**Hand-over after the hospital visit**

The logistics department of a hospital group moves meals, linen and waste in wheeled carts, and can't find enough porters. It wants a laser-guided robot that drives under a cart, lifts it and carries it through corridors and elevators. We would build 50 a year.

**The carts stay as they are**
- 1,400 × 750 mm, up to 1,750 mm tall, 454 kg laden.
- Free tunnel underneath: 650 mm wide, 355 mm high.
- Barcode on the end, about 1,085 mm above the floor.
- Carried at least 40 mm clear of the floor; picked up within 5 s.

**The building**
- Doors are 2,100 mm high. The vehicle may be no wider than a cart, at most 1,850 mm long and 500 kg with its battery.
- It must turn round in a lobby 2,800 mm square.
- One ramp of 7%, 15 m long. It must hold there without power.
- At least 1.8 m/s on the straight.
- Wall reflectors run from 1,700 to 2,100 mm above the floor.
- Floor charging contacts are in place: two, 60 mm between centres, tops 18 to 24 mm high.

**Use**
- Six hours between charges, at about 400 W mean draw.
- Patients and visitors share the corridors, so ISO 3691-4 applies.
- The load surface is wiped daily with disinfectant.
- Staff must be able to push a dead vehicle out of an elevator.

**Money and means**
- Works cost under €35,000 each, with €12,000 for all tooling.
- We are a plate and sheet-metal shop with a machine room. We have no press tools or injection moulds, and two fitters for final assembly.

The designer's answer:

**What the cart and the ramp ask**

At the mass limit, vehicle and cart weigh 500 + 454 = 954 kg, or 9.36 kN. With 1.8% assumed for rolling, the 7% ramp takes 0.088 × 9,360 = 824 N. Lifting takes (454 + about 47 kg of deck) × 9.81 = 4.9 kN. Everything that enters the cart must fit 650 × 355 mm.

**Fitting under the cart**

1. **A low chassis with a cabinet in front.** Only the deck and the chassis below it enter the tunnel, in reverse. Its top lies at 327 mm, which leaves 28 mm. It is 613 mm wide over its side plugs, which leaves 18 mm a side. Controls, panel and mast stand ahead of the cart. Controls under the deck would compete with battery and lift for the same height.

2. **Three wheels: one steered and driven in front, two fixed behind.** Two driven wheels with castors would also turn in the lobby, but need a second traction motor, drive and gear train, which the cost aim speaks against. With the front wheel at 90° the vehicle turns about its rear axle, and the nose sweeps a radius of about 1,230 mm. The price is a narrow footing: at the cart's middle the support triangle is 165 mm wide to each side. With the load's mass 1 m up, 0.08 g in a curve moves the resultant 80 mm, so the safety controller limits curve speed to that.

3. **A welded steel shell.** A 10 mm floor, 6 mm walls and two 8 mm bulkheads make an open box. Over the last 80 mm at each end the underside rises by 6 mm: at an abrupt ramp foot the nose needs 30 mm, and a flat underside would have 27 mm. The mass limit allows steel, which the shop cuts and welds without press tools.

**A drive that swings inside the chassis**

4. **Motor on the wheel's axis.** An upright motor with a right-angle gearbox would need height under the bridge. Here both gear stages share 55 mm centres, so the power returns to the motor's axis: 70/18 × 73/18 = 15.8:1. At 2,900 rpm the 210 mm wheel runs at 2.0 m/s.

5. **Torque.** The ramp needs 824 × 0.105 = 87 N m. The unit gives 57 N m continuously and 135 N m at peak, so the ramp is a short overload. At peak the last pinion's teeth carry 135/0.073 = 1.85 kN, about 136 MPa at the root (22 mm face, module 2, form factor 0.31). The wheel's thin-section bearing is rated 23 kN, against about 4.7 kN if half the weight rests on it. The 10 N m spring-applied brake gives 158 N m at the wheel; holding takes 69 N m. A hand lever behind the cabinet door opens it by cable for pushing.

6. **Steering.** Turning the wheel at standstill takes roughly 0.7 × 4.7 kN × 70/4 mm = 58 N m. A 30 N m gear motor, with 36 teeth on a 120-tooth slewing ring, gives 95 N m at 60°/s. The ring is rated 60 kN static. The motor's tail swings through an arch in the front bulkhead. A sleeved pin stops the swivel 4° beyond ±90°.

7. **Wires across the steering joint.** They rise through the ring's 90 mm bore and lie as a flat 720 mm spiral on an acetal sheet. The spiral winds and unwinds, so the wires don't twist.

**Lifting 76 mm from a flat start**

8. **Four bell cranks and one hydraulic cylinder.** A scissor with 770 mm arms, 80 mm high when closed, would need about 4.9/(80/770) = 47 kN of push. Four electric jacks would need four synchronised drives. Cranks of 100 mm swing 22° to either side of level, and the cylinder's lever is also 100 mm, so force and stroke stay 1:1 throughout. A 40 mm bore needs 39 bar and gives 7.5 kN at the 60 bar relief. At 1.5 L/min the lift takes 3.8 s. Two tie rods pull the rear shaft round with the front one. A check valve holds the load.

9. **Deck.** Two 50 × 40 × 3 box rails rest on rollers 770 mm apart. Half the payload at mid-span gives 2,227 × 770/4 = 429 N m, or 70 MPa on 6.13 cm³. The skin is 2.5 mm stainless for the disinfectant, with two bonded rubber strips for grip.

**Power, sight and people**

10. **Lead-acid.** Four 12 V, 70 Ah blocks hold 3.36 kWh; six hours at 400 W take 2.4 kWh, or 71%. Lithium would save mass that the limit doesn't ask for, at a higher price. The blocks lift out between the rails once the skin is off.

11. **Charging.** Two sprung copper shoes, 60 mm apart, hang 17 mm above the floor and ride up 8 mm. That covers contacts 18 to 24 mm high until the treads flatten or wear.

12. **Navigation head on a mast.** Its lens is at 1,916 mm, above a lifted cart at 1,798 mm. Cables run inside the hollow legs. The barcode reader sits on the cabinet top and looks back at the cart.

13. **Protection.** Safety scanners look out through slots front and rear, contact edges run along both sides, and there are three stop buttons. A stop cuts pump and lowering valve at once; the drive brakes on a monitored ramp before the brake closes. A carried cart stands out about 70 mm beyond the contact edges, so in a turn it can crush a bystander before they touch. Safety sensors must cover the cart's sides and stop the turn in time; their type, place and cost have to be worked out.

**Making 50 a year without injection moulds**

- Chassis, cabinet and mast: laser-cut sheet and plate, folded where needed, then welded. Slots, most threads and the floor plate's milled bevels are made before welding; the threads in the bridge's seats and the axle holes follow afterwards.
- Swivel plate: laser cut, both registers bored in one set-up.
- Gears: turned and hobbed 42CrMo4; the wheel's internal teeth are broached, so they need a clear way through.
- Rear hubs: sand-cast iron, with draft on the cast faces. Their only casting tools are a pattern and a core box.
- Treads: antistatic polyurethane rubber moulded onto hubs and rim. The drive rim unscrews, so a worn tread is changed without opening the gears.
- Reader housing: printed ASA, because a mould would not pay.
- Bought: motors, brake, bearings, slewing ring, cylinder, power pack, scanners, drives, controllers, batteries and buttons.

**Assembly for two fitters**

1. Weld and coat the chassis. Fit rear wheels, scanners, charging shoes and power pack.
2. Tie the floor cables down before the lift covers them, then pin in the cylinder.
3. Lower in the lift linkage; shim its four blocks until the rollers stand level.
4. Build the drive unit on its bridge at the bench and lower it in on eight screws.
5. Strap in the battery.
6. Bolt the cabinet on with six screws through its open back. Add the back with the control plate already fitted, then plug the harnesses.
7. Fit navigation head, deck frame, guide posts, skin and door.

For service, the controls are behind the door. Battery and lift need the skin off: eight screws.

**Check against the brief**

- Tunnel 650 × 355: met, 613 × 327.
- Payload 454 kg: met by calculation, 4.9 kN needed against 7.5 kN, and 70 MPa in the deck rails against a yield of 235 MPa.
- Cart clear of the floor by 40 mm: met on the level, 327 + 76 − 355 = 48 mm; **missed at the ramp's foot,** where the cart's rear end, 442 mm behind the axle, keeps 48 − 0.07 × 442 = 17 mm. The stroke must grow, unless the buyer says that less will do there. Lift within 5 s: met, 3.8 s.
- Length up to 1,850 mm: met, 1,649 mm from latch knobs to tail stop. Width up to 750 mm: met, 654 mm over the sensor guards. Doors of 2,100 mm: met, 1,940 mm.
- Mass up to 500 kg: met, 432 kg estimated; to be weighed.
- Lobby 2,800 mm square: met, 2,460 mm turning circle.
- Speed of 1.8 m/s: met, 2.0 m/s.
- Ramp: torque and holding met by calculation; motor heating and grip on a wet floor to be tested. Clearing an abrupt foot isn't surely shown: the nose overhangs its axle by 431 mm and needs 30 mm, the tail 417 mm and 29 mm; the bevels give both 33 mm. The smallest gap in front is where the bevel starts, 351 mm from the axle: 27 − 0.07 × 351 = 2.4 mm. At the rear it is under the charging shoes when they are pressed home, 328 mm from the axle: 25 − 0.07 × 328 = 2.0 mm. The treads give about 1 mm under load (50 MPa assumed), which leaves 1.4 mm in front and 1.0 mm at the rear. Wear on one axle also tips the chassis, so a tread must be changed after 1.4 × 749/1,100 = 1.0 mm of wear in front or 1.0 × 749/1,077 = 0.7 mm at the rear. Weld distortion of the floor takes from this and has to be worked out; if too little is left, the underside must sit higher; to be tested laden. The charging shoes' insulating block has long ramps for the same reason. The sprung shoes themselves touch the floor there and ride up 7 of their 8 mm, so their wear is to be tested.
- Reflectors and barcode height: met, lens at 1,916 mm and reader window centred at 1,085 mm.
- Charging contacts: spacing fits; **missed for the highest contacts on worn treads.** A contact 24 mm high leaves only 1 mm under the shoes' insulating block, and the treads' give under load can use that up. The block needs a shallower apron and the shoes more travel; this is then to be tested with worn rear treads and a load flattening them.
- Six hours: met on paper with new batteries, 71%. At 80% capacity, the usual end of life, it takes 89%, before losses at this discharge rate. Usable capacity and replacement age have to be worked out; to be tested with aged batteries.
- Disinfectant: stainless skin chosen; rubber strips and their bond to be tested.
- Pushing when dead: **missed if the wheel stands turned.** Brake release provided, but someone must hold the lever; effort to be tested. There is no hand steering, so a vehicle that dies with its wheel turned may not roll straight. The swivel needs a hand drive that overcomes the 58 N m at standstill and the drag of the steering motor; how staff reach it and the brake lever in an elevator has to be worked out.
- ISO 3691-4: **missed at the sides of a carried cart,** which no sensor covers; the rest to be assessed and tested, including stability with an off-centre load.
- Works cost and tooling: not costed; the broach for the wheel's internal teeth may take much of the tooling money. Both sums must be settled against €35,000 and €12,000 before release. Lead-acid, one cylinder, one driven wheel and parts without injection moulds serve the aim.

The model that follows doesn't yet have the side sensors, the hand drive for the steering, the longer lift stroke, or the charging block's shallower apron and longer shoe travel. All must be in before the vehicle is released to the hospital, except the stroke if the buyer accepts less clearance at the ramp's foot.

design.py (build123d, millimetres) builds the pieces and their assembly, and ends with product, the parts list, where each made piece names the folder of its shop programs. Its other words: bodies: what moves as one, the first standing still; joins: how the copies of a body hold; joints: a tree, each at 0 in the pose drawn; stops: copies that meet at the end of a range; loops: pins that close a linkage; couples: gears, screws, belts and cables; rolls: how it runs on the floor; springs: their two ends; cables: drawn only; order: each copy with the way it comes from, and how far; show: about six seconds of the product at work; along: threaded on before the wire is fixed; bends: pressed aside as the other moves; carries: the load of its use; yearly: how many are made in a year; spec: the ratings, loads, sizes and flows of such a product; drives: what moves each axis; tools: tool points with their payload; harnesses: wires and cables with their ends, holds and runs, cut to length. Part 1 of 6:

FILE: design.py
"""Laser-guided hospital cart carrier: one steered drive wheel, two rear wheels and a hydraulic lift deck."""
import math

from build123d import *


# x runs across, y rearward from the cabinet's face, z up from the floor.
RIGHT, LEFT, BACK, FORE, UP, DOWN = (1, 0, 0), (-1, 0, 0), (0, 1, 0), (0, -1, 0), (0, 0, 1), (0, 0, -1)
SIDES = (-1, 1)
CLEARANCE_HOLE = {3: 3.4, 4: 4.5, 5: 5.5, 6: 6.6, 8: 9, 10: 11}
COUNTERBORE = {5: (9.5, 8), 6: (11, 6.5), 8: (15, 8.5), 10: (18, 11)}  # diameter and depth, by screw
THREAD_DEPTH = {4: 9, 5: 11, 6: 15, 10: 20}  # of blind holes
SEAT_GRIP, DOWEL_TIGHT, DOWEL_SLIP = 0.012, 5.98, 6.02  # bearing seats to N7; dowels 6 m6
M8_SOCKET, M12_SOCKET = (8.2, 7), (8.2, 9)  # IEC 61076-2
BUTTON_HOLE = 22.3  # IEC 60947-5-1
ROOT_GAP = 0.2  # weld gap at a slanted sheet edge
EDGE_BREAK = 0.3  # on the cut edges of the outer sheets

# Chassis
HALF = 295
LENGTH = 1597
CORNER_R = 36
GROUND_GAP = 27
WALL = 6
INSIDE = HALF - WALL
FLOOR_T = 10
FLOOR_TOP = GROUND_GAP + FLOOR_T
END_BEVEL = (80, 6)  # length and rise of the underside at nose and tail, for the foot of a 7% ramp
WALL_TOP = 280
NOSE_TOP = 335
CABINET_D = 202
TAIL_Y = 1400  # weld between side wall and tail
SLOT_H, SLOT_RUN = 27, 125
FRONT_SLOT_Z, REAR_SLOT_Z = 112, 101
PORT_AT, PORT_D = (145, 235), 38
TAIL_STOP_AT = (-200, 150)
STOP_NOTCH_W, STOP_NOTCH_Z, STOP_SHIELD_Z = 100, 233, 314  # the skirt clears the tail stop by 50 (ISO 13854), and the tail rises behind the notch
EDGE_Z, EDGE_Y, EDGE_LEAD_Y = 54, (42, 1555), 235
BULKHEAD_T, MID_BULKHEAD_Y = 8, 704
GROMMET_AT, GROMMET_HOLE = (266, 180), 26  # for the battery lead
SEAT_BAR = (260, 25, 25)
RIM_T, RIM_FRONT, RIM_SIDE = 10, 36, 255  # the frame that the cabinet is bolted to
CABINET_BOLTS = [(s * x, y) for s in SIDES for x, y in ((110, 22), (271, 70), (271, 165))]
WHEEL_WELL_D = 256

# Rear wheels
REAR_Y, REAR_D, REAR_W, REAR_X = 1180, 250, 50, 253
REAR_HUB_D, REAR_BOSS_D, REAR_BOSS_W, REAR_WEB = 220, 86, 56, 12
REAR_BEARING = (30, 62, 16)  # 6206
AXLE_HEAD_D, AXLE_SPACER_L = 38, 14
AXLE_PLAY = 0.25  # side wall and wheel plate are drilled in line after welding
WHEEL_PLATE_X, WHEEL_PLATE_T = 205, 10
AXLE_GRIP = 2 * (AXLE_SPACER_L + REAR_BEARING[2])
AXLE_HEAD_L = HALF - WHEEL_PLATE_X - WHEEL_PLATE_T - AXLE_GRIP
AXLE_SHANK_END, AXLE_L, AXLE_THREAD, AXLE_SOCKET = AXLE_HEAD_L + AXLE_GRIP - 1, 120, 20, 10

# Steering
STEER_Y, STEER_RANGE = 431, 90
STEER_MODULE, SLEW_TEETH, STEER_TEETH = 2, 120, 36
STEER_CENTRES = STEER_MODULE * (SLEW_TEETH + STEER_TEETH) / 2
STEER_MOTOR_ANGLE = -126
SWIVEL_Z, SWIVEL_T = 234, 20
SWIVEL_TOP = SWIVEL_Z + SWIVEL_T
SWIVEL_HUB_R, SWIVEL_FAN_R, SWIVEL_FAN, SWIVEL_ARM_R = 98, 150, 80, 40
SLEW_BORE, SLEW_PILOT, SLEW_BALLS, SLEW_INNER_PCD, SLEW_OUTER_PCD = 90, 100, 156, 120, 196
STEER_GEAR_Z, STEER_GEAR_W = 256, 17
STEER_PILOT, STEER_PCD, STEER_SHAFT = 40, 52, 15
BRIDGE_Z, BRIDGE_T = 277, 15
BRIDGE_TOP = BRIDGE_Z + BRIDGE_T
SEAT_Y = (CABINET_D + SEAT_BAR[1] / 2, MID_BULKHEAD_Y - SEAT_BAR[1] / 2)
SEAT_BOLT_X = (-95, -45, 45, 95)
STOP_R, HOME_ANGLE, STOP_PIN_D, STOP_PIN_L, STOP_PIN_THREAD, STOP_PIN_SOCKET = 138, -160, 24, 46, 12, 8
HOME_NOTCH = 30  # in the bridge's edge; the home switch passes its flank with the wheel straight
STOP_BUFFER, STOP_BUFFER_AT = (20, 30, 20), SWIVEL_Z - BRIDGE_Z  # seat, outside and length
CLAMP_HOLE, CLAMP_RISE, CLAMP_BOLT, CLAMP_REACH = 16, 10.5, 18, 100  # DIN 3016
# The drive unit's wires rise through the slewing ring and cross the joint as a flat spiral on the bridge, which winds and unwinds without twist
LOOP_L, LOOP_END, LOOP_END_ANGLE, BRIDGE_HOLE = 720, (110, -70), -30, 152
CARRIER_ANGLE, CARRIER_T, CARRIER_WEB, CARRIER_W, CARRIER_CLAMP, CARRIER_BOLTS = -50, 4, 20, 20, (56, -20), [(62, 13), (76, 7)]
GLIDE_T, GLIDE_HALF, GLIDE_Y, GLIDE_BOLTS = 2, 166, (-165, 248), [(-118, 238), (118, 238), (-112, -130), (10, -155)]

# Traction; lengths along the axle count from the middle of the tread
DRIVE_D, DRIVE_W = 210, 70
DRIVE_HUB_D, DRIVE_RIM_D, DRIVE_RIM_FLANGE = 188, 194, (156, 4)  # the tread is bonded to a rim that unscrews from the closed hub
COUNTER_OFFSET = 55
FIRST_MODULE, MOTOR_TEETH, FIRST_TEETH = 1.25, 18, 70
FINAL_MODULE, COUNTER_TEETH, RING_TEETH = 2, 18, 73
BACKLASH = 0.1
RING_TIP_D, RING_SPAN = 143, (9, 31)
WHEEL_BEARING, WHEEL_BEARING_AT = (150, 176, 13), -10.6  # it stands 0.4 proud of the spindle, so that the keepers clamp it
WHEEL_BEARING_END = WHEEL_BEARING_AT + WHEEL_BEARING[2]
WHEEL_SEAL = (160, 180, 10)
SPINDLE_END, SPINDLE_PILOT = 2, 40
CASE_FACE, CASE_T, CASE_POCKET, CASE_HALF, CASE_DROP = -38, 35, 22, 74, 74
CASE_BACK = CASE_FACE - CASE_T
CASE_RISE = SWIVEL_Z - DRIVE_D / 2
CASE_NOTCH = (36, 21)  # way for the wires
MOTOR_PLATE_T = 12
MOTOR_FACE = CASE_BACK - MOTOR_PLATE_T
MOTOR_D, MOTOR_L, MOTOR_PILOT, MOTOR_PCD = 124, 120, 70, 100
BRAKE_D, BRAKE_L, BRAKE_PCD, BRAKE_BORE, BRAKE_GRIP, ENCODER_L, ENCODER_PCD = 102, 43, 90, 19, 36, 14, 46
YOKE_AT, YOKE_ARM, YOKE_SWING, SHEATH_STOP = 34, 88, 10, (9.2, 13.2)  # the brake's hand release
FIXED_BEARING, LOOSE_BEARING, NEEDLE_TRACK = (15, 35, 11), (15, 28, 13), 20  # 6202 and NA4902
NEEDLE_SHOULDER_D, NEEDLE_SCREW = 24, (COUNTER_OFFSET - 19, 0)  # a shoulder and a washer hold its outer ring
COUNTER_SPACER_L, FIRST_GEAR_W, SHIM_T = 16, 14, 1
GEAR_HUB_D, GEAR_L = 26, 29  # first gear and steering pinion, over teeth and hub
FIRST_GEAR_AT = CASE_FACE - SHIM_T - GEAR_L
LOOSE_BEARING_AT = CASE_FACE + FIXED_BEARING[2] + COUNTER_SPACER_L
SPINDLE_BOLTS = [(0, -52), (0, 52), (-45, -26), (-45, 26)]  # (up, forward)
SPINDLE_DOWEL = (-56, 0)
MOTOR_PLATE_BOLTS = [(up, s * out) for s in SIDES for up, out in ((-54, 54), (32, 63), (84, 63))]
MOTOR_PLATE_DOWELS = [(-26, -64), (58, 63)]
CASE_TOP_BOLTS = (-58, -34, 34, 58)
KEEPER_ANGLES, KEEPER_BOLT_R, KEEPER_BOLT_ANGLE, KEEPER_T = (60, 180, 300), 65, 14, 5
HUB_COVER_PCD, HUB_COVER_T = 171, 3
GEAR_KEY, BRAKE_KEY = (25, 5, 3, 2.3), (14, 6, 3.5, 2.8)  # DIN 6885 A: length, side, depth in the shaft and in the hub

# Lift
STROKE = 76
CRANK_Y, CRANK_Z = (650, 1420), 235
CRANK_ARM, TIE_ARM, RAM_ARM = 100, 82, 100
TIE_ANGLE = -72  # the tie arms lean back, out of the brake's sweep
SWING = math.degrees(math.asin(STROKE / 2 / CRANK_ARM))
CRANK_X, CRANK_T = 185, 12
TUBE_D, TUBE_WALL, TUBE_L = 40, 5, 510
SHAFT_BEARING, SHAFT_BEARING_AT = (20, 35, 16, 12, 29), 274  # GE 20, self-aligning: bore, outside, both rings' widths, sphere
GUIDE_BUSH = (25, 28, 25)
BLOCK, BLOCK_X, BLOCK_BOLT, BLOCK_HOLE, BLOCK_LIP_D, BLOCK_SHIM_T = (25, 90, 50), 275.5, 32, 12.5, 31, 1
JOURNAL_COLLAR, JOURNAL_L, JOURNAL_SPIGOT = 6, 23, 20
LEDGE_T, LEDGE_W = 15, 30
ROLLER_D, ROLLER_W, ROLLER_STUD = 32, 14, 12  # KR32
ROLLER_WASHER = (13, 24, 2.5)  # ISO 7089; it keeps the welded shoe clear of crank and tie rod
ROLLER_X = CRANK_X + CRANK_T / 2 + ROLLER_WASHER[2]
FORK_L, FORK_W, TIE_D, TIE_GRIP = 72, 24, 12, 20  # DIN 71752 12 x 48
RAM_X, RAM_LUG_T, RAM_LUG_GAP, RAM_PIN_D = 227, 10, 26, 20
RAM_CLOSED, RAM_SPARE, RAM_PORTS = 275, 12, (46, 174)
EYE_BUSH = (RAM_PIN_D, 23, 25)  # ISO 3547, in the eye of the piston rod
GUIDE_X, GUIDE_Y, GUIDE_Z, GUIDE_THREAD = 250, 940, 195, 12
POST_BORE, POST_RECESS = 14, (21, 13)
SLEEVE_D, SLEEVE_LAND, SLEEVE_ROOM, BUFFER_T, POST_HEAD_T, OUTRIGGER_T = 50, 30, 40, 4, 10, 20
LEDGE_RIB_W, LEDGE_RIB_T = 28, 10
POST_L = BUFFER_T + SLEEVE_LAND + STROKE
PACK_Y, PACK_BOLTS, MOUNT_H, DRIP_T = 1362, [(a * 40, b * 55) for a in SIDES for b in SIDES], 20, 1.5
PACK_Z = FLOOR_TOP + DRIP_T + MOUNT_H
PACK_PORTS, PACK_FACE = [(0, 56), (0, 20)], 45  # to the cap end and the rod end
LIFT_SWITCH_X, LIFT_SWITCH_Y, SWITCH_BRACKET_W, SWITCH_BRACKET_T = -242, 1358, 40, 6
SWITCH_GAP, SWITCH_LEAD, SWITCH_SETTING = 2, 3, 5  # each switch trips 3 before its end of the stroke, and can be set 5 either way
FLAG, FLAG_Y, FLAG_Z = (60, 12, 5), 1308, 169
LIFT_SWITCH_Z = (FLAG_Z + SWITCH_LEAD, FLAG_Z + FLAG[1] + STROKE - SWITCH_LEAD)

# Deck
DECK_HALF, DECK_Y, DECK_TOP, SKIRT_Z, UPSTAND_Z = 305, (220, 1620), 327, 195, 378
SKIN_T = 2.5
SKIN_CORNER, SKIRT_PLUGS, SKIRT_PLUG_Z, SKIRT_HOLE = 8, ((-1, 365), (1, 1410)), 296, 25
STRIP_X, STRIP_W, STRIP_T, STRIP_L = 162, 100, 5, 1380
DECK_MID = sum(DECK_Y) / 2
SKIN_TOP = DECK_TOP - STRIP_T
RAIL, RAIL_X, RAIL_Y = (50, 40, 3), 198, (230, 1580)  # the battery lifts out between the rails
RAIL_L, RAIL_MID = RAIL_Y[1] - RAIL_Y[0], sum(RAIL_Y) / 2
RAIL_Z = SKIN_TOP - SKIN_T - RAIL[1]
CROSS, CROSS_Y, CROSS_BAR, CROSS_BAR_Y = (40, 40, 3), (1300, 1552), (20, 12), 726  # none lies over the battery
DECK_SCREW_Y, RIVET_HOLE, RIVET_SINK = (-630, -210, 210, 630), 7, 8.2
SHOE_T, SHOE_SLOT, SHOE_SLOT_END, SHOE_LIP, SHOE_REACH, SHOE_DROP = 20, ROLLER_D + 0.2, -2, 13, 28, 26
SHOE_X = ROLLER_X + 1 + SHOE_T / 2

BATTERY, BATTERY_Y, BATTERY_GAP, LINK_PITCH, LINK_T, FUSE_L, LUG_T = (168, 260, 210), 1001, 2, 62, 3, 60, 1
TRAY_T, STRAP_X, STRAP_REACH, STRAP_T = 2, 112, 276, 6
BATTERY_TOP = FLOOR_TOP + TRAY_T + BATTERY[2]
POST_X, POST_Y = (BATTERY[0] + BATTERY_GAP - LINK_PITCH) / 2, (BATTERY[1] + BATTERY_GAP - LINK_PITCH) / 2
END_POST_Y = BATTERY_Y - LINK_PITCH / 2 - 2 * POST_Y
COVER_T = 2  # terminal covers
CHARGE_AT, CHARGE_PITCH, CHARGE_SHOE, CHARGE_RAMP = (175, 1490), 60, (25, 86, 12), (20, 9)  # the ramp's angle and height
CHARGE_TRAVEL = 8  # the shoes hang 17 above the floor, and ride up on dock contacts that stand 21 +-3 high
CHARGE_APRON, CHARGE_FLANGE_T, CHARGE_GUIDE = (100, 110, 12), 6, 26
CHARGE_BOLTS, CHARGE_SHOE_BOLTS = [(a * 58, b * 40) for a in SIDES for b in SIDES], [(0, s * 14) for s in SIDES]
CHARGE_SLEEVE = (6.4, 10, 16, 2)  # bore, outside, flange, flange thickness
CHARGE_GRIP = CHARGE_TRAVEL + CHARGE_GUIDE + CHARGE_SLEEVE[3]
SPRING_WIRE, SPRING_D, SPRING_COILS, SPRING_FREE, SPRING_FITTED, SPRING_SEAT = 1.2, 12, 8, 46, 31, 2  # 30 N at rest, 47 N at the stop

# Safety scanners
SCANNER, SCAN_HEIGHT, SCANNER_SETBACK = (155, 140, 170), 55, 10
SCANNER_BOLTS = [(s * 55, z) for s in SIDES for z in (25, 140)]
SCANNER_BRACKET_T, SCANNER_FOOT_BOLTS = 4, [(s * 93, -24) for s in SIDES]

# Cabinet
CABINET_TOP, KNEE_Z, SLOPE = 1070, 890, 21
SHELL_T, BACK_T, TOP_T, BASE_T = 2, 2, 4, 5
BACK_FRAME_W, BACK_FRAME_T = 16, 5  # the back is screwed to a frame
MITRE_RUN = 45
DOOR_W, DOOR_H, DOOR_Z, DOOR_PROUD = 508, 506, 608, 20
DOOR_T, GASKET_T, GASKET_FITTED = 1.5, 6, 4
OPENING = (444, 450)
HINGE_Z, HINGE_SCREW_X, HINGE_SCREW_PITCH = 144, -218, 50
HINGE_AT, HINGE_FOOT_X = (-248, -14), -232
LATCH_X, LATCH_Z, LATCH, LATCH_RISE = 212, 182, (40, 86), 22
PANEL, PANEL_Z, PANEL_T = (290, 122), 980, 4
PANEL_SCREWS = [(u, s * 69) for u in (-153, 0, 153) for s in SIDES]
SCREEN_U, SCREEN = -22, (120, 90)
BEZEL_U, BEZEL_H, BEZEL_T, BEZEL_SLIT_U = (-87, 118), 102, 1, 68.5
KEYS = [(u, 15 * (row - 2.5)) for u in (56, 80, 94.5, 109) for row in range(6)]
KEY_SIZE = 10
PILOT_LAMPS = [(131, v) for v in (15, -10, -35)]
SERVICE_AT, KEY_SWITCH_AT, SOUNDER_AT = (-119, 42), (-117, 6), (-119, -36)
TERMINAL_SCREWS = [(u, s * 50) for u in (-90, 130) for s in SIDES]
STOP_X, RESET_Z = 248, 1004
RELEASE_AT, RELEASE_BOLTS = (-50, 22), [(-22, 0), (40, 0)]  # the brake release stands behind the door's sill
RELEASE_PIVOT, RELEASE_ARM, RELEASE_REACH, RELEASE_SWING = 16, 30, 60, 30
SIDE_BOX, SIDE_BOX_Y, SIDE_BOX_Z = (32, 90, 50), 116, 810
CART_SENSOR_Y, CART_SENSOR_BOLT, CART_LEAD_Y = 178, 12, 156
FAN_AT, SPEAKER_AT, FAN_BOLT, FAN_GUARD_T = (-90, 970), (90, 970), 35.75, 1.6
ANTENNA_X, ANTENNA_H = 97, 135
HOUSING = (100, 84, 42)
HOUSING_SCREWS, READER_SCREWS = [(a * 35, b * 26) for a in SIDES for b in SIDES], [(s * 18, 12) for s in SIDES]

# Mast
MAST_Y, MAST_H, MAST_T = 137, 678, 2
MAST_FOOT, MAST_HEAD = (190, 60), (55, 38)  # half width and half depth
LEG_W, FOOT_W, CROWN_H = 26, 35, 638
LEAN = math.atan((MAST_FOOT[0] - MAST_HEAD[0]) / MAST_H)
MAST_TOP = CABINET_TOP + MAST_H
FOOT_X, FOOT_T, FOOT_BOLT_Y, FOOT_HOLE = 171, 8, (-45, -24, 24, 45), 16
LAMP, LAMP_PAD_T, LAMP_H, LAMP_SCREW = (104, 32, 22), 6, (550, 424), 43
SHROUD_D, SHROUD_H, SHROUD_WALL, SHROUD_LID_T = 150, 137, 3, 3
HEAD_D, HEIGHT = 95, 1940
MAST_CAP_T, LEVEL_PCD, LEVEL_GAP, LEVEL_T, NAV_PCD, NAV_LEAD_X = 8, 122, 14, 5, 70, -36
NAV_Z = MAST_TOP + MAST_CAP_T + LEVEL_GAP + LEVEL_T

PLATE, PLATE_T, PLATE_STANDOFF = 430, 4, 14
PLATE_Y = CABINET_D - PLATE_STANDOFF - PLATE_T
PLATE_SCREWS = [(s * 203, z) for s in SIDES for z in (535, 732)]
BOARD, BOARD_T, BOARD_AT, BOARD_STANDOFF = (160, 100), 1.6, (-125, 608), 12
BOARD_HOLES = [(x, s * 45) for x in (-75, 0, 75) for s in SIDES]
# Each plug of the board: label, place, angle, and the nets of its pins.
BOARD_PLUGS = {
    "J1": ("24V IN", (60, 35), 180, ("+24V", "GND")),
    "J2": ("BUS", (24, 36), 180, (*["+24V_BUS"] * 3, *["CANH"] * 3, "STOP_OK", *["GND"] * 3, *["CANL"] * 3, "+24V_SAFE")),
    "J3": ("CHASSIS", (-52, -36), 0, (*["+24V_FIELD"] * 3, "+24V_SAFE", "LIFT_LOW", "CANH", *["GND"] * 3, "VALVE", "LIFT_HIGH", "CANL")),
    "J4": ("HOOD", (-52, 36), 0, (*["+24V_FIELD"] * 7, "CART_LEFT", "AMBER_LEFT", "AMBER_RIGHT", "RED_LEFT", "RED_RIGHT", "FAN", "GND", "GND", "CART_RIGHT")),
    "J5": ("COILS", (18, -36), 0, ("+24V_SAFE", *["+24V_FIELD"] * 3, "PUMP", "CHARGE", "PUMP_OPEN", "CHARGE_OPEN")),
}
UNIT_EAR = 3
# Each unit: width, height, depth, its places (x, z), and its sockets as (plug, face, place along the face, height over the plate).
UNITS = {
    "Safety controller": (120, 66, 70, [(-135, 787)], {"chassis": ("Micro-Fit 2x7", "left", 0, 16), "scanners": ("Micro-Fit 2x12", "left", 0, 44), "hood": ("Micro-Fit 2x6", "top", 0, 16),
                                                       "plate": ("Micro-Fit 2x5", "bottom", 0, 16), "drives": ("Micro-Fit 2x8", "bottom", 35, 55)}),
    "Vehicle computer": (160, 66, 100, [(38, 787)], {"mast": ("Micro-Fit 2x4", "top", -45, 16), "panel": ("Micro-Fit 2x6", "top", 45, 16), "plate": ("Micro-Fit 2x4", "bottom", 0, 16)}),
    "Radio modem": (50, 66, 35, [(176, 787)], {"left": ("SMA", "top", -12, 25), "right": ("SMA", "top", 12, 25), "plate": ("Micro-Fit 2x2", "bottom", 0, 16)}),
    "Converter": (56, 96, 60, [(8, 603)], {"out": ("Mini-Fit 2x1", "top", -14, 44), "remote": ("Micro-Fit 2x1", "top", 14, 44), "in": ("ferrule", "bottom", 0, 38)}),
    "Steering drive": (44, 96, 110, [(88, 603)], {"bus": ("Micro-Fit 2x4", "top", 0, 16), "safety": ("Micro-Fit 2x6", "top", 0, 80), "in": ("ferrule", "bottom", 0, 56),
                                                  "motor": ("ferrule", "bottom", 0, 80), "feedback": ("Micro-Fit 2x5", "bottom", 0, 98)}),
    "Traction drive": (64, 96, 110, [(169, 603)], {"bus": ("Micro-Fit 2x2", "top", 0, 16), "safety": ("Micro-Fit 2x5", "top", 0, 80), "in": ("ferrule", "bottom", 12, 38),
                                                   "motor": ("ferrule", "bottom", -12, 80), "feedback": ("Micro-Fit 2x4", "bottom", -12, 98)}),
    "Contactor": (44, 50, 55, [(-15, 420), (-90, 420), (-165, 420)], {"line": ("ferrule", "top", 0, 14), "load": ("ferrule", "bottom", 0, 14), "coil": ("Micro-Fit 2x2", "top", 0, 44)}),
    "Fuse block": (168, 50, 50, [(118, 420)], {"main": ("ferrule", "top", -72, 14), "pump": ("ferrule", "top", -49, 14), "charge": ("ferrule", "top", -26, 14), "precharge": ("ferrule", "top", 26, 14),
                                               "converter": ("ferrule", "top", 26, 38), "steering": ("ferrule", "top", 49, 38), "traction": ("ferrule", "top", 72, 38),
                                               "switched": ("ferrule", "bottom", -72, 14), "battery": ("SB50", "bottom", 44, 36)}),
    "Precharge resistor": (30, 44, 22, [(156, 524)], {"in": ("ferrule", "bottom", 0, 14)}),
}
TERMINAL_PITCH = 11
TIE_MOUNT = (22, 16, 7)


# ---------------------------------------------------------------- features

def put(at, z=UP, x=None):
    """The place of a piece whose own z, and x, point as given."""
    return Location(Plane(origin=at, z_dir=z, x_dir=x or (BACK if abs(z[0]) > 0.9 else RIGHT)))


def polar(r, degrees):
    return r * math.cos(math.radians(degrees)), r * math.sin(math.radians(degrees))


def circle_of(d, count, start=0):
    return [polar(d / 2, start + 360 * k / count) for k in range(count)]


def about(centre, points):
    return [(centre[0] + x, centre[1] + y) for x, y in points]


def square_of(half):
    return [(a * half, b * half) for a in SIDES for b in SIDES]


def span(size, middle=0):
    return middle - size / 2, middle + size / 2


def outline(points, plane=Plane.XY):
    """A closed sketch through (x, y) or (x, y, corner radius)."""
    corners = [p[:2] for p in points]
    if sum(a[0] * b[1] - a[1] * b[0] for a, b in zip(corners, corners[1:] + corners[:1])) < 0:
        corners.reverse()
    with BuildSketch(plane) as sketch:
        Polygon(*corners, align=None)
        for x, y, radius in (p for p in points if len(p) == 3 and p[2]):
            fillet(sketch.vertices().sort_by_distance((x, y, 0))[0], radius)
    return sketch.sketch


def prism(points, z, plane=Plane.XY, mode=Mode.ADD):
    extrude(outline(points, plane.offset(z[0])), amount=z[1] - z[0], dir=plane.z_dir, mode=mode)


def block(x, y, z, r=0, plane=Plane.XY, mode=Mode.ADD):
    prism([(x[0], y[0], r), (x[1], y[0], r), (x[1], y[1], r), (x[0], y[1], r)], z, plane, mode)


def pocket(x, y, z, r=0, plane=Plane.XY):
    block(x, y, z, r, plane, Mode.SUBTRACT)


def boss(d, z, at=((0, 0),), plane=Plane.XY, mode=Mode.ADD):
    with BuildSketch(plane.offset(z[0])) as sketch:
        with Locations(*at):
            Circle(d / 2)
    extrude(sketch.sketch, amount=z[1] - z[0], dir=plane.z_dir, mode=mode)


def holes(d, z, at=((0, 0),), plane=Plane.XY):
    boss(d, z, at, plane, Mode.SUBTRACT)


def slots(length, width, z, at=((0, 0),), angle=0, plane=Plane.XY, mode=Mode.SUBTRACT):
    with BuildSketch(plane.offset(z[0])) as sketch:
        with Locations(*at):
            SlotOverall(length, width, rotation=angle)
    extrude(sketch.sketch, amount=z[1] - z[0], dir=plane.z_dir, mode=mode)


def squares(size, r, z, at, mode):
    with BuildSketch(Plane.XY.offset(z[0])) as sketch:
        with Locations(*at):
            RectangleRounded(size, size, r)
    extrude(sketch.sketch, amount=z[1] - z[0], mode=mode)


def hexagon(flats, z, mode=Mode.ADD):
    prism(circle_of(flats / math.cos(math.radians(30)), 6), z, mode=mode)


def turned(points, mode=Mode.ADD):
    """Revolves (radius, z) points about z."""
    revolve(outline(points, Plane.XZ), Axis.Z, mode=mode)


PITCH = {3: 0.5, 4: 0.7, 5: 0.8, 6: 1, 8: 1.25, 10: 1.5, 12: 1.75, 16: 2, 20: 2.5}


def blind(d, depth, at, plane):
    """Drilled holes with their points, going in against the plane's normal."""
    for x, y in at:
        mouth = plane.from_local_coords((x, y, 0))
        section = Plane(origin=mouth, x_dir=plane.x_dir, z_dir=-plane.y_dir)
        revolve(outline([(0, 0), (d / 2, 0), (d / 2, -depth), (0, -depth - d / 2 * math.tan(math.radians(31)))], section), Axis(mouth, plane.z_dir), mode=Mode.SUBTRACT)


def tapped(d, at, plane):
    """Blind threads, drilled three pitches deeper."""
    blind(d - PITCH[d], THREAD_DEPTH[d] + 3 * PITCH[d], at, plane)
    holes(d, (-THREAD_DEPTH[d], 0), at, plane)


def flange(edge, out, length, height, t, up=UP, ears=(0, 0)):
    """Bends a flange up from a sheet's edge, inner radius t. edge: the middle of its underside; ears widen the flat to close corners."""
    section = Plane(origin=edge, x_dir=out, z_dir=Vector(out).cross(Vector(up)))
    with BuildSketch(section) as bend:
        with Locations((0, 2 * t)):
            Circle(2 * t)
            Circle(t, mode=Mode.SUBTRACT)
        Rectangle(2 * t, 2 * t, align=Align.MIN, mode=Mode.INTERSECT)
    extrude(bend.sketch, amount=length / 2, both=True)
    block((t, 2 * t), (2 * t, height), (-length / 2 - ears[0], length / 2 + ears[1]), plane=section)


def pan(width, length, height, t):
    """A sheet with four flanges that meet at the corners."""
    x, y, ear = width / 2 - 2 * t, length / 2 - 2 * t, t - ROOT_GAP
    block((-x, x), (-y, y), (0, t))
    for s in SIDES:
        flange((s * x, 0, 0), (s, 0, 0), 2 * y, height, t, ears=(ear, ear))
        flange((0, s * y, 0), (0, s, 0), 2 * x, height, t, ears=(ear, ear))


def break_edges(sheet, t, size, below=math.inf, above=-math.inf, round_holes=False):
    """Breaks the edges of a sheet's outline and windows, between two heights. Its cut faces are those no wider than it is thick."""
    cut, rolled = set(), set()
    for face in sheet.faces():
        width = 2 * face.area / sum(edge.length for edge in face.edges())
        (cut if width < 1.1 * t else rolled).update(face.edges())
    if size:
        chamfer([edge for edge in sheet.edges() if edge in cut and edge in rolled and (round_holes or not edge.is_closed) and above < edge.center().Z < below], size)


def wrap(t, depth):
    """The section of a sheet that wraps one end of the body."""
    return [(-HALF, depth), (-HALF, 0, CORNER_R), (HALF, 0, CORNER_R), (HALF, depth),
            (HALF - t, depth), (HALF - t, t, CORNER_R - t), (t - HALF, t, CORNER_R - t), (t - HALF, depth)]


def bevel_end(end, way, underside):
    """Lifts an underside towards the body's end at y = end; way is the sign of y into the body."""
    run, rise = END_BEVEL
    prism([(end - way * run, underside + 2 * rise), (end + 2 * way * run, underside - rise), (end - way * run, underside - rise)], (-HALF - 1, HALF + 1), Plane.YZ, Mode.SUBTRACT)


def flank(module, teeth, root, tip, thinner):
    """(radius, half angle) along an involute flank of 20 degrees."""
    pitch, pressure = module * teeth / 2, math.radians(20)
    base = pitch * math.cos(pressure)
    half = (math.pi * module / 2 - thinner) / (2 * pitch) + math.tan(pressure) - pressure
    first, last = (math.sqrt(max(r * r / base / base - 1, 0)) for r in (root, tip))
    rolls = [math.sqrt(first ** 2 + (last ** 2 - first ** 2) * k / 5) for k in range(6)]
    return [(base * math.hypot(1, roll), math.degrees(half - roll + math.atan(roll))) for roll in rolls]


def gear(module, teeth, z, root=None, tip=None, thinner=BACKLASH, mode=Mode.ADD):
    """Spur teeth, the first one along x."""
    root, tip = root or module * (teeth / 2 - 1.25), tip or module * (teeth / 2 + 1)
    side, edges = flank(module, teeth, root, tip, thinner), []
    foot, crest = side[0][1], side[-1][1]
    for k in range(teeth):
        a, step = 360 * k / teeth, 360 / teeth
        for s in SIDES:
            edges.append(Edge.make_spline([Vector(polar(r, a + s * half)) for r, half in side]))
            if side[0][0] > root + 0.01:
                edges.append(Edge.make_line(polar(root, a + s * foot), polar(side[0][0], a + s * foot)))
        edges.append(Edge.make_three_point_arc(polar(tip, a - crest), polar(tip, a), polar(tip, a + crest)))
        edges.append(Edge.make_three_point_arc(polar(root, a + foot), polar(root, a + step / 2), polar(root, a + step - foot)))
    extrude(Pos(0, 0, z[0]) * Face(Wire.combine(edges, tol=1e-4)[0]), amount=z[1] - z[0], dir=UP, mode=mode)


def key_way(d, length, key):
    pocket((0, d / 2 + key[3]), span(key[1]), (0, length))


def key_seat(d, z, key):
    slots(key[0], key[1], (d / 2 - key[2], d), [(0, z)], 90, Plane.YZ)


def keyed_hub(d):
    boss(GEAR_HUB_D, (0, GEAR_L))
    turned([(0, 0), (d / 2 + 0.5, 0), (d / 2, 0.5), (d / 2, GEAR_L - 0.5), (d / 2 + 0.5, GEAR_L), (0, GEAR_L)], Mode.SUBTRACT)
    key_way(d, GEAR_L, GEAR_KEY)


def counterbores(screw, at, plane):
    d, depth = COUNTERBORE[screw]
    holes(d, (-depth, 0), at, plane)


def ring(bore, outside, length, lead_in=0):
    with BuildPart() as part:
        boss(outside, (0, length))
        holes(bore, (0, length))
        if lead_in:
            chamfer(part.edges().filter_by(GeomType.CIRCLE).group_by(Axis.Z)[-1], lead_in)
    return part.part


# ---------------------------------------------------------------- standard parts

def shank(d, length):
    lead = min(0.12 * d, 0.6)
    return [(0, -length), (d / 2 - lead, -length), (d / 2, lead - length), (d / 2, 0)]


def make_cap_screw(d, length):
    head, key = {3: (5.5, 2.5), 4: (7, 3), 5: (8.5, 4), 6: (10, 5), 8: (13, 6), 10: (16, 8), 12: (18, 10)}[d]  # ISO 4762
    with BuildPart() as screw:
        turned([*shank(d, length), (head / 2, 0), (head / 2, 0.9 * d), (head / 2 - 0.1 * d, d), (0, d)])
        hexagon(key, (0.45 * d, d), Mode.SUBTRACT)
    return screw.part


def make_button_screw(d, length):
    head, key = {3: (5.7, 2), 4: (7.6, 2.5), 5: (9.5, 3), 6: (10.5, 4), 8: (14, 5)}[d]  # ISO 7380
    with BuildPart() as screw:
        with BuildSketch(Plane.XZ):
            with BuildLine():
                Polyline((0.22 * head, 0.55 * d), (0, 0.55 * d), *shank(d, length), (head / 2, 0), (head / 2, 0.08 * d))
                RadiusArc((head / 2, 0.08 * d), (0.22 * head, 0.55 * d), -0.7 * head)
            make_face()
        revolve(axis=Axis.Z)
        hexagon(key, (0.2 * d, d), Mode.SUBTRACT)
    return screw.part


def make_tapping_screw(d, length):
    with BuildPart() as screw:
        turned([(0, -length), (0.1 * d, -length), (d / 2, 0.8 * d - length), (d / 2, 0), (0.94 * d, 0), (0.94 * d, 0.82 * d, 0.4 * d), (0, 0.82 * d)])
        for angle in (0, 90):
            slots(d, 0.2 * d, (0.4 * d, d), angle=angle)
    return screw.part


def make_nut(d, flats, height, collar=0):
    corner = flats / 2 / math.cos(math.radians(30)) + 0.1
    with BuildPart() as nut:
        hexagon(flats, (0, height))
        turned([(0, 0), (flats / 2 - 0.1, 0), (corner, 0.06 * flats), (corner, height - 0.06 * flats), (flats / 2 - 0.1, height), (0, height)], Mode.INTERSECT)
        if collar:
            boss(0.9 * flats, (height, height + collar))
        holes(d, (0, height + collar))
    return nut.part


def make_stud(d, length):
    with BuildPart() as stud:
        turned([*shank(d, length), (0, 0)])
    return stud.part


def make_dowel():
    with BuildPart() as dowel:
        boss(6, (0, 16))  # ISO 2338
        chamfer(dowel.edges().filter_by(GeomType.CIRCLE), 0.6)
    return dowel.part


def make_key(size):
    length, side = size[:2]
    with BuildPart() as key:
        slots(length, side, (0, side), mode=Mode.ADD)
    return key.part


def make_rivet_nut():
    """As set: its small head is sunk flush, and its neck has folded to a collar behind the wall."""
    r, sink, wall = RIVET_HOLE / 2, (RIVET_SINK - RIVET_HOLE) / 2, RAIL[2]
    with BuildPart() as nut:
        turned([(2.8, -0.15), (r + sink - 0.15, -0.15), (r, -sink), (r, -wall), (4.7, -wall), (4.7, -wall - 1.3, 0.6), (r, -wall - 1.3), (r, -9.8), (2.5, -9.8), (2.5, -4.3), (2.8, -4.3)])
    return nut.part


def make_hole_plug():
    r = SKIRT_HOLE / 2 - 0.05
    with BuildPart() as plug:
        turned([(0, 1.5), (15, 1.2, 0.8), (15, 0), (r, 0), (r, -SKIN_T), (r + 0.5, -3.8), (r - 0.5, -9.5), (r - 1.3, -9.5), (r - 1.3, 0), (0, 0)])
        for angle in (0, 60, 120):
            slots(2 * SKIRT_HOLE, 2.3, (-9.5, -0.8), angle=angle)
    return plug.part


def make_circlip(bore, outside, t, lug=0):
    gap = min(0.2 * bore, 10)
    lugs = [(s * (gap + lug) / 2, -(bore + lug) / 2 + 0.6) for s in SIDES]
    with BuildPart() as clip:
        boss(outside, (0, t))
        if lug:
            boss(lug + 0.4, (0, t), lugs)
            holes(0.45 * lug, (0, t), lugs)
        holes(bore, (0, t))
        pocket(span(gap), (-outside, 0), (0, t))
    return clip.part


def make_race(size, outer):
    bore, outside, width = size
    land = bore / 2 + 0.16 * (outside - bore)
    r, edge = (land + 0.3, outside / 2) if outer else (land, bore / 2)
    with BuildPart() as race:
        turned([(edge, 0, 0.3), (r, 0), (r, 0.3 * width), (r + 0.2 * width, width / 2), (r, 0.7 * width), (r, width), (edge, width, 0.3)])
    return race.part


def make_needle_ring():
    _, outside, width = LOOSE_BEARING
    rib, land = NEEDLE_TRACK / 2 + 1.5, NEEDLE_TRACK / 2 + 0.03
    with BuildPart() as race:
        turned([(rib, 0), (outside / 2, 0, 0.3), (outside / 2, width, 0.3), (rib, width), (rib, width - 2), (land, width - 2.5), (land, 2.5), (rib, 2)])
    return race.part


def make_ball_ring(outer):
    """One ring of a spherical plain bearing, about its centre."""
    bore, outside, inner_w, outer_w, sphere = SHAFT_BEARING
    with BuildPart() as race:
        boss(outside, span(outer_w if outer else inner_w))
        Sphere(sphere / 2 + (0.02 if outer else 0), mode=Mode.SUBTRACT if outer else Mode.INTERSECT)
        holes(bore, span(inner_w))
    return race.part


def make_ring_nut(d):
    with BuildPart() as nut:
        boss(d + 7, (0, 5))
        holes(2.5, (0, 5), circle_of(d + 7, 8))
        holes(d, (0, 5))
    return nut.part


def make_tie_mount():
    width, length, height = TIE_MOUNT
    with BuildPart() as mount:
        block(span(width), span(length), (0, 2), 2)
        block(span(12), span(8), (2, height))
        pocket(span(6), span(length), (2, height - 2))
    return mount.part


# ---------------------------------------------------------------- chassis

def on_crank(y, z):
    """Where a point of a crank lies with the deck down, from its shaft."""
    return polar(math.hypot(y, z), math.degrees(math.atan2(z, y)) + SWING)


TIE_EYE = polar(TIE_ARM, TIE_ANGLE)
ROLLER_AT, TIE_AT, RAM_AT = on_crank(-CRANK_ARM, 0), on_crank(*TIE_EYE), on_crank(0, -RAM_ARM)
RAM_Z = CRANK_Z + RAM_AT[1]
RAM_EYE_Y = CRANK_Y[0] + RAM_AT[0]
ANCHOR_Y = RAM_EYE_Y + RAM_CLOSED + RAM_SPARE
SCANNER_BACK = SCANNER_SETBACK + SCANNER[1]
STRAP_RODS = [(a * STRAP_X, b * STRAP_REACH) for a in SIDES for b in SIDES]
SWITCH_FOOT_BOLTS = [(30, s * 10) for s in SIDES]


def make_floor_plate(edge_break=EDGE_BREAK):
    through = (0, FLOOR_T)
    with BuildPart() as floor:
        block((-INSIDE, INSIDE), (WALL, LENGTH - WALL), through, CORNER_R - WALL + 0.5)
        holes(WHEEL_WELL_D, through, [(0, STEER_Y)])
        for s in SIDES:
            pocket(sorted((s * (REAR_X - REAR_W / 2 - 6), s * (HALF + 10))), span(190, REAR_Y), through, 6)
        pocket(span(CHARGE_APRON[0] + 1.5, CHARGE_AT[0]), span(CHARGE_APRON[1] + 1.5, CHARGE_AT[1]), through, 6)
        holes(8, through, about((0, BATTERY_Y), STRAP_RODS))
        holes(8, through, [(x, end) for x, y in SCANNER_FOOT_BOLTS for end in (SCANNER_BACK + y, LENGTH - SCANNER_BACK - y)])
        holes(6, through, about((0, PACK_Y), PACK_BOLTS) + about(CHARGE_AT, CHARGE_BOLTS) + about((LIFT_SWITCH_X, LIFT_SWITCH_Y), SWITCH_FOOT_BOLTS))
        break_edges(floor, FLOOR_T, edge_break, below=FLOOR_T / 2, round_holes=True)
        bevel_end(0, 1, 0)
        bevel_end(LENGTH, -1, 0)
    return floor.part


def make_nose(edge_break=EDGE_BREAK):
    with BuildPart() as nose:
        prism(wrap(WALL, CABINET_D), (GROUND_GAP, NOSE_TOP))
        slots(2 * SLOT_RUN, SLOT_H, (-HALF, HALF), [(0, FRONT_SLOT_Z)], plane=Plane.YZ)
        holes(32.3, (-WALL, 0), [PORT_AT], Plane.XZ)
        break_edges(nose, WALL, edge_break)
        bevel_end(0, 1, GROUND_GAP)
    return nose.part


def make_tail(edge_break=EDGE_BREAK):
    shield = span(STOP_NOTCH_W, -TAIL_STOP_AT[0])
    with BuildPart() as tail:
        prism(wrap(WALL, LENGTH - TAIL_Y), (GROUND_GAP, WALL_TOP))
        prism([(shield[0], WALL_TOP), (shield[1], WALL_TOP), (shield[1], STOP_SHIELD_Z, 5), (shield[0], STOP_SHIELD_Z, 5)], (-WALL, 0), Plane.XZ)
        slots(2 * SLOT_RUN, SLOT_H, (-HALF, HALF), [(0, REAR_SLOT_Z)], plane=Plane.YZ)
        holes(BUTTON_HOLE, (-WALL, 0), [(-TAIL_STOP_AT[0], TAIL_STOP_AT[1])], Plane.XZ)
        break_edges(tail, WALL, edge_break)
        bevel_end(0, 1, GROUND_GAP)
    return tail.part


def make_side_wall(edge_break=EDGE_BREAK):
    with BuildPart() as wall:
        block((CABINET_D, TAIL_Y), (GROUND_GAP, WALL_TOP), span(WALL))
        holes(AXLE_HEAD_D + AXLE_PLAY, span(WALL), [(REAR_Y, REAR_D / 2)])
        holes(10, span(WALL), [(EDGE_LEAD_Y, EDGE_Z)])
        break_edges(wall, WALL, edge_break, round_holes=True)
    return wall.part


def make_front_bulkhead(edge_break=EDGE_BREAK):
    """The arch lets the motors swing through."""
    seat = SEAT_BAR[0] / 2 + 5
    half = [(165, 200, 40), (165, FLOOR_TOP), (INSIDE - 8, FLOOR_TOP), (INSIDE, FLOOR_TOP + 8), (INSIDE, NOSE_TOP), (seat, NOSE_TOP), (seat, BRIDGE_Z - 1, 4)]
    with BuildPart() as bulkhead:
        prism(half + [(-p[0], *p[1:]) for p in reversed(half)], (0, BULKHEAD_T))
        for s in SIDES:
            pocket(span(70, s * 238), (FLOOR_TOP + 10, FLOOR_TOP + 80), (0, BULKHEAD_T), 10)
        holes(GROMMET_HOLE, (0, BULKHEAD_T), [GROMMET_AT])
        break_edges(bulkhead, BULKHEAD_T, edge_break)
    return bulkhead.part


def make_grommet():
    r, t = GROMMET_HOLE / 2, BULKHEAD_T
    with BuildPart() as grommet:
        turned([(r - 3, -2, 1.5), (r + 2, -2, 1), (r + 2, 0), (r, 0), (r, t), (r + 2, t), (r + 2, t + 2, 1), (r - 3, t + 2, 1.5)])
    return grommet.part


def make_mid_bulkhead():
    """Low at both sides, under tie rods and cylinder."""
    half = [(INSIDE - 45, FLOOR_TOP), (INSIDE - 45, FLOOR_TOP + 32, 8), (INSIDE, FLOOR_TOP + 32), (INSIDE, 105), (165, 105, 15), (165, 200, 20), (SEAT_BAR[0] / 2 + 5, BRIDGE_Z - 1)]
    with BuildPart() as bulkhead:
        prism(half + [(-p[0], *p[1:]) for p in reversed(half)], (0, BULKHEAD_T))
    return bulkhead.part


def make_seat_bar():
    length, width, height = SEAT_BAR
    with BuildPart() as bar:
        block(span(length), span(width), (-height, 0))
        holes(10, (-height, 0), [(x, 0) for x in SEAT_BOLT_X])
    return bar.part


def rim(wall, depth):
    x, r = HALF - wall, CORNER_R - wall + 0.5
    return [(-x, depth), (-x, wall, r), (x, wall, r), (x, depth), (RIM_SIDE, depth), (RIM_SIDE, RIM_FRONT, 20), (-RIM_SIDE, RIM_FRONT, 20), (-RIM_SIDE, depth)]


def make_nose_rim():
    with BuildPart() as frame:
        prism(rim(WALL, CABINET_D - BULKHEAD_T), (0, RIM_T))
        holes(8, (0, RIM_T), CABINET_BOLTS)
    return frame.part


def make_wheel_plate():
    foot = FLOOR_TOP - REAR_D / 2
    with BuildPart() as plate:
        prism([(-125, foot), (125, foot), (125, foot + 15), (32, 38, 30), (-32, 38, 30), (-125, foot + 15)], span(WHEEL_PLATE_T))
        holes(AXLE_THREAD + AXLE_PLAY, span(WHEEL_PLATE_T))
    return plate.part


def make_block_ledge():
    with BuildPart() as ledge:
        block((-LEDGE_W, 0), span(BLOCK[1] + 10), (-LEDGE_T, 0))
        holes(10, (-LEDGE_T, 0), [(BLOCK_X - INSIDE, s * BLOCK_BOLT) for s in SIDES])
    return ledge.part


def make_ledge_rib():
    """Carries the lowered deck from the guide ledge to the floor."""
    height = GUIDE_Z - LEDGE_T - FLOOR_TOP
    with BuildPart() as rib:
        prism([(RAM_X + RAM_LUG_GAP / 2 + RAM_LUG_T + 1 - INSIDE, 0), (-6, 0), (0, 6), (0, height), (-LEDGE_RIB_W, height)], span(LEDGE_RIB_T))
    return rib.part


def make_guide_ledge():
    x = GUIDE_X - INSIDE
    with BuildPart() as ledge:
        prism([(0, -55), (0, 55), (x - 28, 26, 16), (x - 28, -26, 16)], (-LEDGE_T, 0))
        holes(GUIDE_THREAD, (-LEDGE_T, 0), [(x, 0)])
    return ledge.part


def make_anchor_lug():
    foot = FLOOR_TOP - RAM_Z
    with BuildPart() as lug:
        prism([(-85, foot), (75, foot), (75, foot + 15), (22, 22, 22), (-28, 22, 20), (-4, foot + 36, 20), (-85, foot + 12)], span(RAM_LUG_T))
        holes(RAM_PIN_D, span(RAM_LUG_T))
    return lug.part


def make_safety_edge():
    proud = DECK_HALF - HALF
    with BuildPart() as edge:
        prism([(0, -8), (proud, -7, 5), (proud, 7, 5), (0, 8)], (EDGE_Y[0] - EDGE_LEAD_Y, EDGE_Y[1] - EDGE_LEAD_Y))
        boss(9, (-WALL - 1, 0), plane=Plane.YZ)  # lead outlet
    return edge.part


def round_socket(size, mouth):
    d, depth = size
    holes(d, (-depth, 0), plane=mouth)


def make_safety_scanner():
    """Looks along -y from its back face; the window is the cone at the scan height."""
    width, depth, height = SCANNER
    with BuildPart() as scanner:
        for z in ((0, SCAN_HEIGHT - 22), (SCAN_HEIGHT + 22, height)):
            prism([(-width / 2, 0), (-width / 2, -depth, 60), (width / 2, -depth, 60), (width / 2, 0)], z)
        block(span(width), (-35, 0), (0, height))
        with Locations((0, 62 - depth, SCAN_HEIGHT)):
            Cone(48, 60, 44)
        holes(6, (0, 12), SCANNER_BOLTS, Plane.XZ)
        round_socket(M12_SOCKET, Plane(origin=(-width / 2, -35, 110), z_dir=LEFT))
    return scanner.part


def make_scanner_bracket():
    """Slotted for the height of either scan plane."""
    t, lift = SCANNER_BRACKET_T, (FRONT_SLOT_Z + REAR_SLOT_Z) / 2 - SCAN_HEIGHT - FLOOR_TOP
    with BuildPart() as bracket:
        prism([(-106, -t), (-106, -42, 6), (106, -42, 6), (106, -t)], (0, t))
        flange((0, -t, 0), BACK, 212, 174, t)
        for s in SIDES:
            prism([(s * 106, 40), (s * 106, 174), (s * 72, 174)], (-t, 0), Plane.XZ, Mode.SUBTRACT)
        holes(9, (0, t), SCANNER_FOOT_BOLTS)
        slots(FRONT_SLOT_Z - REAR_SLOT_Z + 9, 6.6, (-t, 0), about((0, lift), SCANNER_BOLTS), 90, Plane.XZ)
    return bracket.part


def make_pendant_socket():
    with BuildPart() as socket:
        turned([(0, -30), (12, -30), (12, -18), (16, -18), (16, 0), (PORT_D / 2, 0), (PORT_D / 2, 1.5, 1), (14, 1.5), (14, -12), (0, -12)])
        boss(2, (-12, -4), circle_of(14, 8))
    return socket.part


# ---------------------------------------------------------------- rear wheels

REAR_SEAT = (-AXLE_SPACER_L / 2 - REAR_BEARING[2] - 1, AXLE_SPACER_L / 2 + REAR_BEARING[2] - 1)
REAR_GROOVE, REAR_LIP_D = (65, 2.15), 55  # DIN 472


def rear_hub_face(side, stock=0):
    """One cast face of the hub, from the boss to the rim, with its draft and fillets."""
    boss_r, rim_r, web, lean = REAR_BOSS_D / 2, REAR_HUB_D / 2 - 9, REAR_WEB / 2, math.tan(math.radians(5))
    boss_z, rim_z = REAR_BOSS_W / 2 + stock, REAR_W / 2 + stock
    return [(boss_r - lean * (boss_z - web), side * boss_z), (boss_r, side * web, 6), (rim_r, side * web, 6), (rim_r + lean * (rim_z - web), side * rim_z)]


def make_rear_hub():
    seat, end, rim_r, rim_z = (REAR_BEARING[1] - SEAT_GRIP) / 2, REAR_BOSS_W / 2, REAR_HUB_D / 2, REAR_W / 2
    with BuildPart() as hub:
        turned([(REAR_LIP_D / 2, -end), *rear_hub_face(-1), (rim_r, -rim_z), (rim_r, rim_z), *reversed(rear_hub_face(1)),
                (seat + 1, end), (seat, end - 1), (seat, REAR_SEAT[0]), (REAR_LIP_D / 2, REAR_SEAT[0])])
        holes(REAR_GROOVE[0], (REAR_SEAT[1], REAR_SEAT[1] + REAR_GROOVE[1]))
    return hub.part


def tread(bore, outside, width):
    with BuildPart() as tyre:
        turned([(bore / 2, -width / 2), (outside / 2, -width / 2, 5), (outside / 2, width / 2, 5), (bore / 2, width / 2)])
    return tyre.part


def make_rear_tyre():
    return tread(REAR_HUB_D, REAR_D, REAR_W)


AXLE_SEAT = REAR_BEARING[0] - 0.02  # g6: the outer rings turn
AXLE_PROFILE = [(AXLE_HEAD_D / 2 - 1, 0), (AXLE_HEAD_D / 2, 1), (AXLE_HEAD_D / 2, AXLE_HEAD_L - 0.5), (AXLE_HEAD_D / 2 - 0.5, AXLE_HEAD_L), (AXLE_SEAT / 2, AXLE_HEAD_L),
                (AXLE_SEAT / 2, AXLE_SHANK_END - 1), (AXLE_SEAT / 2 - 1, AXLE_SHANK_END), (AXLE_THREAD / 2, AXLE_SHANK_END), (AXLE_THREAD / 2, AXLE_L - 1.6), (AXLE_THREAD / 2 - 1.6, AXLE_L)]


def shaft(profile):
    turned([(0, profile[0][1]), *profile, (0, profile[-1][1])])

def key_socket(flats, plane):
    """A hexagon socket as deep as it is wide, with room for the broach's chips."""
    blind(flats, flats + 3, [(0, 0)], plane)
    prism(circle_of((flats + 0.1) / math.cos(math.radians(30)), 6), (-flats, 0), plane, Mode.SUBTRACT)


def make_rear_axle():
    with BuildPart() as axle:
        shaft(AXLE_PROFILE)
        key_socket(AXLE_SOCKET, Plane.XY.reverse())
    return axle.part


AXLE_SPACER = (REAR_BEARING[0] + 0.2, AXLE_HEAD_D, AXLE_SPACER_L)


def make_axle_spacer():
    return ring(*AXLE_SPACER, 0.3)


# ---------------------------------------------------------------- steering

STEER_MOTOR_AT, STOP_AT, HOME_AT = polar(STEER_CENTRES, STEER_MOTOR_ANGLE), polar(STOP_R, STEER_MOTOR_ANGLE + 180), polar(STOP_R, HOME_ANGLE)
SLEW_INNER_BOLTS, SLEW_OUTER_BOLTS = circle_of(SLEW_INNER_PCD, 6), circle_of(SLEW_OUTER_PCD, 8, 22.5)
STEER_MOTOR_BOLTS = circle_of(STEER_PCD, 4, 45)
CASE_BOLTS = [(CASE_FACE - CASE_T / 2, y) for y in CASE_TOP_BOLTS]
BRIDGE_BOLTS = [(x, y - STEER_Y) for y in SEAT_Y for x in SEAT_BOLT_X]
BRIDGE_CLAMP_BOLTS = about(LOOP_END, [polar(CLAMP_BOLT, LOOP_END_ANGLE)])
SWIVEL_CLAMP_BOLTS = [(-CLAMP_REACH, CLAMP_BOLT), *[tuple(Vector(p).rotate(Axis.Z, CARRIER_ANGLE))[:2] for p in CARRIER_BOLTS]]


def make_bridge():
    through = (0, BRIDGE_T)
    with BuildPart() as bridge:
        block(span(SEAT_BAR[0]), (CABINET_D - BULKHEAD_T - STEER_Y, MID_BULKHEAD_Y + BULKHEAD_T - STEER_Y), through, 8)
        block(span(2 * SWIVEL_FAN_R), span(SLEW_OUTER_PCD + 24), through, 15)
        holes(BRIDGE_HOLE, through)
        holes(9, through, SLEW_OUTER_BOLTS)
        counterbores(8, SLEW_OUTER_BOLTS, Plane.XY.offset(BRIDGE_T))
        holes(12.5, through, BRIDGE_BOLTS)
        holes(STOP_PIN_THREAD, through, [STOP_AT])
        pocket((-2 * SWIVEL_FAN_R, HOME_AT[0] + 12), (HOME_AT[1], HOME_AT[1] + HOME_NOTCH), through, 5)
        holes(5, through, BRIDGE_CLAMP_BOLTS + GLIDE_BOLTS)
    return bridge.part


def make_glide_sheet():
    """The cable spiral slides on it."""
    x, (front, back), through = GLIDE_HALF, GLIDE_Y, (0, GLIDE_T)
    with BuildPart() as sheet:
        prism([(-x, front, 50), (45, front, 10), (LOOP_END[0] - 5, LOOP_END[1] + 25, 10), (x, LOOP_END[1] + 25, 10), (x, back, 30), (-x, back, 30)], through)
        holes(BRIDGE_HOLE - 2, through)
        holes(6.5, through, GLIDE_BOLTS)
    return sheet.part


def make_cable_carrier():
    """Screwed under the swivel plate, it reaches up through the slewing ring and holds the spiral's inner end."""
    t, rise, (x, y) = CARRIER_T, BRIDGE_TOP - SWIVEL_Z, CARRIER_CLAMP
    root, (near, far) = CARRIER_WEB + 2 * t, span(CARRIER_W, y)
    with BuildPart() as carrier:
        prism([(root, near), (root + 16, near, 10), (84, 2, 6), (84, 21, 10), (56, 21, 6), (root + 12, far, 6), (root, far)], (-t, 0))
        flange((root, y, -t), LEFT, CARRIER_W, rise / 2 + t, t)
        flange((root, y, rise), LEFT, CARRIER_W, rise / 2, t, DOWN)
        prism([(root, near), (x + 8, near, 4), (x + 8, far, 4), (root, far)], (rise - t, rise))
        holes(5.5, (-t, 0), CARRIER_BOLTS)
        holes(5, (rise - t, rise), [(x - CLAMP_BOLT, y)])
    return carrier.part


def ball_track(r):
    return [(r, 7), (r + 5, 12), (r, 17)]
